**Background**

Data-room installers fill 19-inch racks with switches and patch panels, then need somewhere to take patch cords and power cords from front to rear. They want a 1U blank panel with cable openings that goes in or out during a shift without a toolbox.

**Goals**

- Pass cords with their plugs already fitted, up to 40 x 22 mm, and keep at least six bundles apart across the width.
- Fit and remove from the front without tools or moving a neighbour. Working a fixing takes at most 30 N from any one finger.
- Leave nothing loose to drop into equipment on removal. Show from the aisle whether each fixing is secured.
- On the tool-free fixings, carry 50 N of cable anywhere along the width without touching the unit below, stay on under a 40 N tug toward the aisle, and not rattle.
- Also accept 10-32, 12-24 or M6 rack screws for heavier bundles.
- Bow no more than 2 mm under a 40 N push at mid-width.
- Not cut cord jackets. Black, to match the rack.

**Constraints**

- EIA-310, 1U: 482.6 ±0.4 mm wide, at most 43.7 mm high over any finish, on a 44.45 mm pitch.
- Rails 1.5 to 2.7 mm thick, 450 mm clear between them. Their 9.5 mm square holes are 465.1 ±1.6 mm apart across the rack, three per unit, the outer two 31.75 mm apart.
- When fitted, within 15 mm in front of and behind the rail face.
- At most 350 g with fixings.
- Indoors, 10 to 40 °C, up to 80% humidity.
- 4,000 a year, at an ex-works cost of €6 including fixings and tooling spread over three years.
- We are a rack-accessory maker with welding, laser cutting, stamping, punching, bending, painting and packing. Regular suppliers do die casting, turning, extrusion, plastics moulding, plating, springs and fasteners.

---

**What the cords and the rack ask**

The cable load can sit anywhere, so I don't split it evenly. With all 50 N at the outer end of the last opening, 207 mm from the centre, one fixing takes 50 x (232.55 + 207) / 465.1 = 47 N. The 40 N tug there puts 38 N on one fixing.

The unit pitch is 44.45 mm and the panel may be 43.7 mm high, so at full height it may sag less than a millimetre before it touches the unit below. The holes across the rack vary by ±1.6 mm, so each fixing must float 0.8 mm each way.

**Seven windows, not round holes or one slot**

A round hole that passes a 40 x 22 mm plug needs a diameter of √(40² + 22²) = 45.7 mm, more than the panel's height. One long slot passes the plugs but lets the bundles run together. I choose seven rounded windows, 48 x 25.4 mm with 6.35 mm corners, at 61 mm pitch. That leaves 13 mm webs between bundles and 8.7 mm strips above and below.

**A flat sheet bows too far**

Even with no windows, a flat steel sheet 1.9 mm thick and 42.8 mm high has a second moment of 24.5 mm⁴. A 40 N push at mid-span would bow it 40 x 465³ / (48 x 210,000 x 24.5) = 16 mm.

So I fold a flange back along the top and the bottom, 12.7 mm deep overall. One 8.7 mm strip with its flange has about 530 mm⁴. If it carried the whole push alone it would bow about 0.75 mm.

The flanges are 442 mm long and pass between the rails with 4 mm to spare at each end. They stop short of the flat ears. A relief slot 2 mm wide at each end runs 5.5 mm in from the edge, 1.7 mm past the 3.8 mm bend zone, so the fold does not tear into the ear.

**Steel, punched and folded**

A moulded panel needs a mould almost half a metre long, which 4,000 a year will not repay at €6. Aluminium is lighter, but the mass limit doesn't need it and the sheet costs more. I use DC01 steel, 14 gauge (1.9 mm), at 304 g. Sheet of 2.5 mm would bring the panel to about 0.4 kg, over the limit.

Standard turret tools avoid a dedicated blanking die. A window has about 136 mm of cut edge, so one hit takes roughly 136 x 1.9 x 270 N/mm² = 70 kN. All the ear holes are punched in one set-up to hold their spacing. The edges are brushed in the flat, before folding, to protect cord jackets.

Black powder of about 80 microns covers the panel. It adds 0.16 mm. A bare height of 43.5 mm would finish at 43.66 mm, only 0.04 mm inside the limit, and folding scatters by more. Each flange may be out by about 0.15 mm in place and, at 1 degree over 10.8 mm, by 0.19 mm in lean, so the two may add 0.68 mm. I therefore make the bare height 42.8 mm and the finished height 42.96 mm.

**Holding on without tools**

Thumb screws need cage nuts in the rail first. Plain snap-in legs are quick, but if a hand can pull them out, so can a snagged cord. I want legs that snap in lightly and are then locked, so each fixing is a sprung base with a quarter-turn plunger.

The base goes through a four-sided hole in the ear and the middle square hole of the rail. This leaves the outer two rail holes free for screws, which pass through oblong 9.5 x 7 mm holes in the ears.

**One clip for every rail thickness**

The coated ear is 2.06 mm thick, so the rail's back edge lies between 3.56 and 4.76 mm behind the ear's front face. A plain step would suit only one thickness and leave up to 1.2 mm of rattle. Each leg therefore has a 4 degree ramp from 3.3 to 4.9 mm, which wedges on that edge. Behind the ramp a steeper shoulder, 10.6 mm across the pair, stands 0.55 mm over each side of the 9.5 mm hole as the last hold.

The legs are 7.5 mm across at the ear. In the coated hole they float 0.9 mm each way along their straight part and about 0.8 mm where they begin to flare.

**Cable weight goes into the edges of the legs**

The legs are 8.7 mm high and bear edgewise on the rail. At their thinnest, the two have about 12 mm² in shear, so 47 N gives about 4 N/mm².

**Locking, and keeping the pieces together**

The plunger ends in a flat cam, 5.6 x 1.6 mm. Upright, it leaves the legs room to close. Turned across, it pushes their lands, 5.3 mm apart, outward by 0.15 mm a side. Ridges on the legs drop into notches in the cam and hold the turn.

The ear's hole is 9.5 mm wide but only 9 mm high. Two barbs on the base, 9.4 mm across, snap behind it and still enter the rail's hole. They catch 0.28 mm a side behind the coated edge. The fingers average about 0.9 mm thick, so bending one that far over 4.25 mm strains it about 3 x 0.9 x 0.28 / (2 x 4.25²) = 2.1%, once. Lips on the same fingers keep the plunger captive.

**Moulded clips**

At 8,000 of each piece a year, moulding beats machining on cost. The shoulders of a dry PA6 base would bear an estimated 55 N before the legs take a set, but moist nylon can lose half of that or more, and 27 N falls short of the 38 N tug. The base is therefore acetal, which damp hardly softens and which can take the bending. It has about 0.8 of dry nylon's strength and 0.9 of its stiffness. It is moulded open along the pad's length, with one slide for the keyhole. The plunger is PA6, which turns easily against acetal, in a two-plate mould with no slide. Damp softens it, but its cam is only squeezed between the legs.

**In the box and at the rack**

Two bases and two plungers are bagged with each panel. Rack screws and cage nuts are standard parts that the user adds for heavy bundles.

1. Push the bases into the ears, legs at left and right.
2. Start the plungers, heads along the pads.
3. Offer the panel to the rails until the legs snap in.
4. Press the plungers 4 mm home and turn the heads clockwise across the pads.
5. Add screws if needed, then thread the cords.

**Check against the brief**

- Plugs and bundles: met. Seven windows for six bundles, 47.8 x 25.2 mm when coated, for 40 x 22 mm plugs.
- No tools, no neighbour moved: met. The clips work by hand, within the panel's outline.
- Finger force: to be tested. I estimate under 10 N to press the plunger home. Locking takes an estimated 76 N mm, or 76 / 12 = 6 N at each end of the 12 mm head. Snapping the legs in and pulling them free are still to be worked out.
- Nothing loose: to be tested. Barbs and shoulders hold the base, and lips hold the plunger.
- State visible: to be tested from the aisle. The locked head lies across its pad, but both are black, so it may need a light mark.
- 50 N of cable: strength to be tested. Sag is 0.07 mm in the ear plus 0.4 mm in the rail, 0.47 mm against a gap of 44.45 - (42.96 + 43.7) / 2 = 1.12 mm to a full-height unit below. Folding scatter may take 0.34 mm of the 0.65 mm left. Under full load the lower barbs bend and take a set; the upper barbs and shoulders still hold the bases. The fingers must be reshaped to spring back.
- 40 N tug: to be tested. I estimate that a clip's shoulders bear 0.8 x 55 = 44 N before the legs take a set and 0.8 x 105 = 84 N before they pull through. At 40 °C acetal is about a sixth weaker, which leaves 37 N and 70 N, so the 38 N worst case may then leave a slight set but should not pull the clip out. The legs need reshaping to bear 38 N at that heat.
- No rattle: to be tested. The ramps grip with an estimated 5 to 9 N a clip. A harder pull slides the panel out to the shoulders, by up to 1.3 mm on the thinnest rail. If that or creep lets it rattle, the ramps must grip harder.
- Rack screws: met. M6, the thickest, passes the 6.8 mm coated slots.
- Bow: met by calculation, about 0.75 mm against 2 mm.
- Cord jackets: to be tested. There is no grommet, only brushed and coated edges.
- Black: met, coat and clips alike.
- Rack sizes: width met, at 482.8 mm over the coat, where 483.0 mm is allowed. Height is 42.96 mm nominal, 0.74 mm inside the limit, against about 0.68 mm of folding scatter. The folded and coated panel is to be tested on a rack gauge. Fit at the extreme hole spacing is to be tested: the float is 0.79 mm at each ear against the 0.8 mm needed, so the legs must flex for the rest.
- Projection: met. 11.6 mm in front of the rail face, 12.9 mm if pulled out to the shoulders, and 10.9 mm behind, of 15 mm each way.
- Mass: met, under 320 g with clips; the limit is 350 g.
- Humidity: to be tested. Damp hardly softens the acetal base. It may swell the nylon plunger's 5.6 mm shank by about 0.07 mm, within its 0.3 mm of play, and the cam then spreads the legs slightly more.
- Cost: not costed. Standard punch tools, plain steel and small moulds serve it. Piece prices and both moulds, spread over 12,000 panels, must be summed against €6 before release.

Four weak spots remain. On the thickest rail the edge bends the locked legs 0.2 mm in while the cam holds their lands 0.15 mm out, an estimated strain of 1.6%. Acetal can take that, but tight sizes may leave a slight set in the legs, so the strain at the size limits must be worked out. A base can be pushed into the ear a quarter turn wrong, where its barbs hardly catch; a key must be added to prevent that. The face is about 40% open, so it does not block air; the buyer must say if it should. The coat and plastic clips give no earth bond, so the panel needs an earth stud unless the buyer's safety rules exempt it.

design.py (build123d, millimetres) builds the pieces and their assembly, and ends with product, the parts list, where each made piece names the folder of its shop programs. Its other words: bodies: what moves as one, the first standing still; joints: a tree, each at 0 in the pose drawn; after: joints that move first; holds_by: the pair that keeps a setting, or hand, or load; stops: copies that meet at the end of a range; followers: pushed along until they touch; order: each copy with the way it comes from, and how far; show: about six seconds of the product at work; beside: lies by the product; part_of: the larger machine; limbs: a latch, tab or flap that bends as part of its piece; carries: the load of its use; yearly: how many are made in a year; spec: the ratings, loads, sizes and flows of such a product; turn: leaves its place by turning; aside: pushed off its place meanwhile; tools: tool points with their payload.

FILE: design.py
"""1U cable routing blank panel for a 19-inch rack, with its two quarter-turn clips."""
from math import radians, tan

from build123d import *


# Panel, 14 gauge steel
WIDTH, HEIGHT, DEPTH = 482.6, 42.8, 12.7  # over the powder coat it is 42.96 high, which leaves the folds 0.74: EIA-310, 1U
SHEET, BEND_R = 1.9, 1.9
FOLD = BEND_R + SHEET
FLANGE_L = 442  # passes the 450 between the posts
RELIEF_W, RELIEF_DEPTH = 2, 5.5
EAR_R = 3.2
WINDOWS, WINDOW_PITCH = 7, 61
WINDOW_L, WINDOW_H, WINDOW_R = 48, 25.4, 6.35
HOLES_ACROSS, HOLES_UP = 465.1, 31.75  # EIA-310, 1U
SLOT_L, SLOT_W = 9.5, 7  # for 10-32, 12-24 or M6 rack screws
SQUARE = 9.5  # EIA-310 square hole of the rail
CLIP_HOLE_H = 9  # the ear's hole is as wide, but lower, so that the barbs catch behind it and still enter the rail

# Clip base; along the clip, y is measured from the face of the ear
PAD_L, PAD_W, PAD_T = 14, 11.5, 4
BOW, BEVEL = 0.3, 0.5  # of the pad, and of the plunger's head
DRAFT = 0.6
HOLLOW, SLIT, ROOT_R = 2, 1, 0.3  # legs and fingers spring from the floor of a channel in the pad's back
LEGS_ACROSS, LEG_W, LEG_T, LEG_L = 7.5, 8.7, 0.8, 13  # they float 0.9 each way in the ear, for the rack's tolerance
RAMP_FROM, RAMP_TO, RAMP_ANGLE = 3.3, 4.9, 4  # wedges on the back edge of the square in rails of 1.5 to 2.7
RAMP_GRIP = 0.1  # the ramp's foot stands over the square's edge
SHOULDER_AT, SHOULDERS_ACROSS, NOSE_R = 5.15, 10.6, 30
TIP_W, TIP_T, TIP_GAP = 6.5, 0.8, 3.5
RAMP_T, KNEE_AT, KNEE_GAP = 1.1, 9.3, 6.7  # the legs are thickest where the rail bends them most
LAND_AT, LAND_L, LAND_GAP = 10, 1, 5.3  # where the cam spreads the legs
RIDGE_H, RIDGE_ANGLE = 0.3, 40  # detent: a ridge on each land drops into a notch of the cam
FINGER_W, FINGER_T, FINGER_L = 2.8, 0.8, 5  # above and below the plunger
BARB_AT, BARBS_ACROSS, BARB_L = 2.25, 9.4, 0.4  # snap behind the coated ear, and centre the panel in the square
LIPS_D, LIP_L, LIP_LEAD = 4.5, 0.4, 1  # the fingers' lips keep the plunger captive
PLAY = 0.3  # of the plunger in the keyhole

# Clip plunger, pressed home
HEAD_L, HEAD_W, HEAD_T = 12, 7, 3
GROOVE_W, GROOVE_DEPTH = 1.8, 1.5
COLLAR_D, COLLAR_L = 6, 2.5
SHANK_D, FLATS, END_PLAY = 5.6, 4, 0.4  # the flattened shank turns behind the keyhole as a bayonet
SEAT_D, BEAD_D, WAIST_D = 4.4, 4.9, 3.9  # the lips click over the bead, from the waist (started) to the seat (home)
WAIST_L, BEAD_LEAD, LIP_PLAY = 0.7, 0.6, 0.1
CAM_T, CAM_L = 1.6, 2  # upright, it leaves the legs room to close
POINT_L, POINT = 1.5, (0.8, 3.4)  # lead-in
STROKE, LOCK_TURN, LEG_SWING, FINGER_SWING = 4, 90, 5, 3

# x, y, z, heading, dip, roll
STARTED_CLIP = (79, 12, PAD_L / 2, -43, 0, 0)
LOOSE_BASE = (96, 10.5, PAD_W / 2, -30, 5, 90)
LOOSE_PLUNGER = (91, -3.5, 2.85, -68, 5.5, 90)


def make_panel():
    """The face on the XZ plane, the flanges toward +y."""
    with BuildPart() as panel:
        with BuildSketch(Plane.XZ):
            RectangleRounded(WIDTH, HEIGHT, EAR_R)
            with GridLocations(0, HEIGHT - FOLD, 1, 2):  # room for the folds
                Rectangle(FLANGE_L, FOLD, mode=Mode.SUBTRACT)
            with GridLocations(FLANGE_L + RELIEF_W, HEIGHT, 2, 2):
                SlotOverall(2 * RELIEF_DEPTH, RELIEF_W, rotation=90, mode=Mode.SUBTRACT)
            with GridLocations(WINDOW_PITCH, 0, WINDOWS, 1):
                RectangleRounded(WINDOW_L, WINDOW_H, WINDOW_R, mode=Mode.SUBTRACT)
            with GridLocations(HOLES_ACROSS, HOLES_UP, 2, 2):
                SlotOverall(SLOT_L, SLOT_W, mode=Mode.SUBTRACT)
            with GridLocations(HOLES_ACROSS, 0, 2, 1):
                Rectangle(SQUARE, CLIP_HOLE_H, mode=Mode.SUBTRACT)
        extrude(amount=-SHEET)
        with BuildSketch(Plane.YZ) as flanges:
            Rectangle(DEPTH, HEIGHT, align=(Align.MIN, Align.CENTER))
            fillet(flanges.vertices().group_by(Axis.X)[0], FOLD)
            with Locations((SHEET + DEPTH, 0)):
                RectangleRounded(2 * DEPTH, HEIGHT - 2 * SHEET, BEND_R, mode=Mode.SUBTRACT)
            Rectangle(2 * DEPTH, HEIGHT - 2 * FOLD, mode=Mode.SUBTRACT)
        extrude(amount=FLANGE_L / 2, both=True)
    return panel.part


def bowed_block(length, width, thickness):
    """Pad or head: bowed sides, a bevelled front toward -y, and draft on front and back."""
    with BuildPart() as block:
        with BuildSketch(Plane.XZ):
            with BuildLine():
                x, z = width / 2 - BOW, length / 2
                Polyline((x, z), (0, z), (0, -z), (x, -z))
                ThreePointArc((x, -z), (width / 2, 0), (x, z))
            make_face()
            mirror(about=Plane.YZ)
        extrude(amount=thickness)
        chamfer(block.faces().sort_by(Axis.Y)[0].edges(), BEVEL)
        with BuildSketch():
            Rectangle(2 * width, thickness, align=(Align.CENTER, Align.MAX))
        extrude(amount=length / 2, both=True, taper=DRAFT, mode=Mode.INTERSECT)
    return block.part


def ridge(crest):
    """Section of the detent: a V that points at the axis from +x."""
    reach = 2 * RIDGE_H
    half = reach / tan(radians(RIDGE_ANGLE))
    return [(crest, 0), (crest + reach, -half), (crest + reach, half)]


def make_clip_base():
    """The pad's back, which bears on the ear, at y = 0; the legs toward +y."""
    outer, edge, land, tip = LEGS_ACROSS / 2, SQUARE / 2 + RAMP_GRIP, LAND_GAP / 2, TIP_GAP / 2
    ramp_top = edge + (RAMP_TO - RAMP_FROM) * tan(radians(RAMP_ANGLE))
    shoulder, nose = (SHOULDERS_ACROSS / 2, SHOULDER_AT), (tip + TIP_T, LEG_L)
    heel, crook, knee = (outer - LEG_T, SHEET), (ramp_top - RAMP_T, SHOULDER_AT), (KNEE_GAP / 2, KNEE_AT)
    bore, lip, barb, sunk = (SHANK_D + PLAY) / 2, LIPS_D / 2, BARBS_ACROSS / 2, -HOLLOW - BEVEL
    pad = bowed_block(PAD_L, PAD_W, PAD_T)
    with BuildPart() as base:
        add(pad)
        with BuildSketch():  # channel
            RectangleRounded(LEGS_ACROSS + 2 * SLIT, 2 * HOLLOW, ROOT_R)
        extrude(amount=PAD_L / 2, both=True, taper=-DRAFT, mode=Mode.SUBTRACT)
        with BuildSketch():  # legs
            with BuildLine():
                Polyline(heel, (outer - LEG_T, sunk), (outer, sunk), (outer, SHEET), (edge, RAMP_FROM), (ramp_top, RAMP_TO), shoulder)
                RadiusArc(nose, shoulder, NOSE_R)
                Polyline(nose, (tip, LEG_L), (land, LAND_AT + LAND_L), (land, LAND_AT), knee)
                ThreePointArc(knee, crook, heel)
            make_face()
            mirror(about=Plane.YZ)
        mirror(extrude(amount=LEG_W / 2, taper=DRAFT), about=Plane.XY)
        with BuildSketch(Plane.YZ):  # their tips narrow, to find the rail's hole
            Polygon((KNEE_AT, LEG_W / 2), (LEG_L, TIP_W / 2), (LEG_L, LEG_W / 2), align=None)
            mirror(about=Plane.XZ)
        extrude(amount=PAD_W, both=True, mode=Mode.SUBTRACT)
        with BuildSketch(Plane.XZ.offset(-LAND_AT)):  # ridges
            Polygon(*ridge(land - RIDGE_H), align=None)
            mirror(about=Plane.YZ)
        extrude(amount=-LAND_L)
        with BuildSketch(Plane.YZ):  # fingers, which the keyhole will part
            Polygon((sunk, 0), (FINGER_L, 0), (FINGER_L, lip + FINGER_T), (BARB_AT + BARB_L, barb), (BARB_AT, barb),
                    (BARB_AT, bore + FINGER_T), (sunk, bore + FINGER_T), align=None)
            mirror(about=Plane.XZ)
        extrude(amount=FINGER_W / 2, both=True)
        floor = base.edges().filter_by_position(Axis.Y, sunk, ROOT_R - HOLLOW)
        roots = floor.filter_by_position(Axis.Z, -LEG_W / 2, LEG_W / 2)  # behind the fingers and round the legs
        fillet(roots.filter_by(lambda e: abs(e.center().X) < ROOT_R or FINGER_W < abs(e.center().X) <= outer), ROOT_R)
        with BuildPart(mode=Mode.SUBTRACT):  # keyhole, running on between the fingers to their lips
            with BuildSketch():
                lead = FINGER_L - LIP_L - LIP_LEAD
                Polygon((0, -PAD_T), (bore, -PAD_T), (bore - (PAD_T + lead) * tan(radians(DRAFT)), lead),
                        (lip, FINGER_L - LIP_L), (lip, FINGER_L), (0, FINGER_L), align=None)
            revolve(axis=Axis.Y)
            Box(FLATS + PLAY, 2 * LEG_L, PAD_L, mode=Mode.INTERSECT)
    return base.part


def make_clip_plunger():
    """As it lies in the base when pressed home; ribs, shank and cam stand upright when unlocked."""
    shank, neck, seat, bead, waist = (d / 2 for d in (SHANK_D, FLATS, SEAT_D, BEAD_D, WAIST_D))
    head_at, shank_from, cam_from = -PAD_T - COLLAR_L, END_PLAY - HOLLOW, FINGER_L + STROKE + LIP_PLAY
    seat_from, waist_from = FINGER_L - LIP_L - LIP_PLAY, cam_from - WAIST_L
    head = bowed_block(HEAD_L, HEAD_W, HEAD_T)
    with BuildPart() as plunger:
        with BuildSketch():  # neck, shank, seat, bead and waist; the shank tapers, as the locked legs bow in
            Polygon((0, -PAD_T), (neck, -PAD_T), (neck, shank_from), (shank, shank_from), (shank, 0),
                    (seat, seat_from), (seat, FINGER_L), (bead, FINGER_L + BEAD_LEAD), (bead, waist_from - BEAD_LEAD),
                    (waist, waist_from), (waist, cam_from), (0, LAND_AT), align=None)
        revolve(axis=Axis.Y)
        Box(FLATS, 2 * LEG_L, PAD_L, mode=Mode.INTERSECT)  # flats that pass the keyhole
        with BuildSketch(Plane.XZ.offset(PAD_T)):  # two square corners on the neck stop the turn against the keyhole's sides
            Rectangle(neck, neck + PLAY / 2, align=(Align.MAX, Align.MIN))
            Rectangle(neck, neck + PLAY / 2, align=(Align.MIN, Align.MAX))
            Circle(shank, mode=Mode.INTERSECT)
        extrude(amount=-PAD_T - shank_from)
        with BuildSketch(Plane.XZ.offset(-cam_from)):  # cam
            Circle(shank)
            Rectangle(CAM_T, SHANK_D, mode=Mode.INTERSECT)
        extrude(amount=-CAM_L)
        with BuildSketch(Plane.XZ.offset(-cam_from - CAM_L)):
            Rectangle(CAM_T, SHANK_D - RIDGE_H)
        with BuildSketch(Plane.XZ.offset(-cam_from - CAM_L - POINT_L)):
            Rectangle(*POINT)
        loft()
        with BuildSketch(Plane.XZ.offset(-cam_from)):  # notches for the ridges
            with PolarLocations(0, 2, start_angle=90):
                Polygon(*ridge(shank - RIDGE_H), align=None)
        extrude(amount=-CAM_L - POINT_L, mode=Mode.SUBTRACT)
        with Locations((0, head_at, 0)):
            add(head)
        with BuildSketch():  # groove between the ribs
            with Locations((0, head_at - HEAD_T)):
                Rectangle(GROOVE_W, 2 * GROOVE_DEPTH)
        extrude(amount=HEAD_L / 2, both=True, taper=-DRAFT, mode=Mode.SUBTRACT)
        with BuildSketch():  # collar
            Polygon((0, head_at - BEVEL), (COLLAR_D / 2, head_at - BEVEL), (shank, -PAD_T), (0, -PAD_T), align=None)
        revolve(axis=Axis.Y)
    return plunger.part


def lying(x, y, z, heading, dip, roll):
    return Pos(x, y, z) * Rot(Z=heading) * Rot(X=-dip) * Rot(Y=roll)


clip = Plane(lying(*STARTED_CLIP))

if __name__ == "__main__":
    panel, base, plunger = make_panel(), make_clip_base(), make_clip_plunger()
    assembly = Compound(children=[
        Location((0, 0, HEIGHT / 2), (0, 0, 90)) * panel,  # Panel-1
        clip.location * base,  # Clip base-1
        clip.location * Pos(Y=-STROKE) * plunger,  # Clip plunger-1
        lying(*LOOSE_BASE) * base,  # Clip base-2
        lying(*LOOSE_PLUNGER) * plunger,  # Clip plunger-2
    ])

LEGS = {"left leg": -1, "right leg": 1}
FINGERS = {"lower finger": -1, "upper finger": 1}
CLIP = ["Clip plunger-1", "Clip base-1"]
product = {
    "name": "1U cable routing blank panel",
    "yearly": 4000,
    "pieces": {
        "Panel": {"folder": "panel", "material": "steel DC01", "finish": "#3c3b3a paint"},  # black powder coat
        "Clip base": {"folder": "clip_base", "material": "acetal (POM)", "finish": "black plastic"},
        "Clip plunger": {"folder": "clip_plunger", "material": "PA6", "finish": "black plastic"},
    },
    # The bases are not joined to the panel until they are snapped into its ears at the rack
    "bodies": {"frame": ["Panel-1", "Clip base-1"], "plunger": ["Clip plunger-1"]},
    "beside": ["Clip base-1", "Clip plunger-1", "Clip base-2", "Clip plunger-2"],
    # The plunger turns only when home. Head along the pad: free, the panel pulls off. Head across the pad: locked,
    # the cam bends the legs over the rail's edge, and their ramps clamp ear and rail under the pad
    "joints": [{"name": "lock", "type": "turn-slide", "on": "frame", "moves": "plunger", "at": clip.origin, "axis": clip.y_dir,
                "range": {"slide": [0, STROKE], "turn": [0, LOCK_TURN]}, "after": {"lock.slide": STROKE}, "holds_by": CLIP}],
    "stops": [{"joint": "lock.slide", "at": 0, "between": ["Clip plunger-1", "upper finger"]},
              {"joint": "lock.slide", "at": STROKE, "between": CLIP},
              {"joint": "lock.turn", "at": LOCK_TURN, "between": CLIP}],
    # Legs and fingers bend along their length, and also inward as they snap through ear and rail
    "limbs": [*[{"name": name, "of": "Clip base-1", "range": [0, LEG_SWING],
                 "box": [[min(side * CAM_T, side * PAD_W), ROOT_R, -LEG_W], [max(side * CAM_T, side * PAD_W), 2 * LEG_L, LEG_W]],
                 "at": clip.from_local_coords((side * (LEGS_ACROSS - LEG_T) / 2, ROOT_R, 0)), "axis": -side * clip.z_dir}
                for name, side in LEGS.items()],
              *[{"name": name, "of": "Clip base-1", "range": [0, FINGER_SWING],
                 "box": [[-CAM_T, ROOT_R - HOLLOW, min(0, side * LEG_W)], [CAM_T, LAND_AT, max(0, side * LEG_W)]],
                 "at": clip.from_local_coords((0, ROOT_R - HOLLOW, side * (SHANK_D + PLAY + FINGER_T) / 2)), "axis": side * clip.x_dir}
                for name, side in FINGERS.items()]],
    "followers": [{"joint": name, "between": [name, "Clip plunger-1"], "toward": -1} for name in LEGS | FINGERS],
    # At the rack: bases into the ears, plungers started, panel onto the rails, plungers home and turned;
    "order": [{"put": ["Panel-1"]},
              {"put": ["Clip base-1", "Clip base-2"], "from": [0, 0, 1], "travel": 30},
              {"put": ["Clip plunger-1"], "from": -clip.y_dir, "travel": 15,  # its cam snaps through the lips
               "aside": {name: side * (SHANK_D - LIPS_D + PLAY) / 2 * clip.z_dir for name, side in FINGERS.items()}},
              {"put": ["Clip plunger-2"], "from": [0, 0, 1], "travel": 30}],
    "show": [{"move": {"lock.slide": STROKE}, "seconds": 1.5}, {"move": {"lock.turn": LOCK_TURN}, "seconds": 1.5},
             {"move": {"lock.turn": 0}, "seconds": 1.5}, {"move": {"lock.slide": 0}, "seconds": 1.5}],
    "part_of": "19-inch rack",
    "carries": [{"on": ["Panel-1"], "newtons": 50}],
    "spec": {"size": [WIDTH, None, HEIGHT], "grams": 307, "mates": [["Panel-1", "rack 19 1U"]],
             "swap": {"pull": [1, 0, 0], "grip": "Panel-1", "release": "lock", "tools": False}},
}
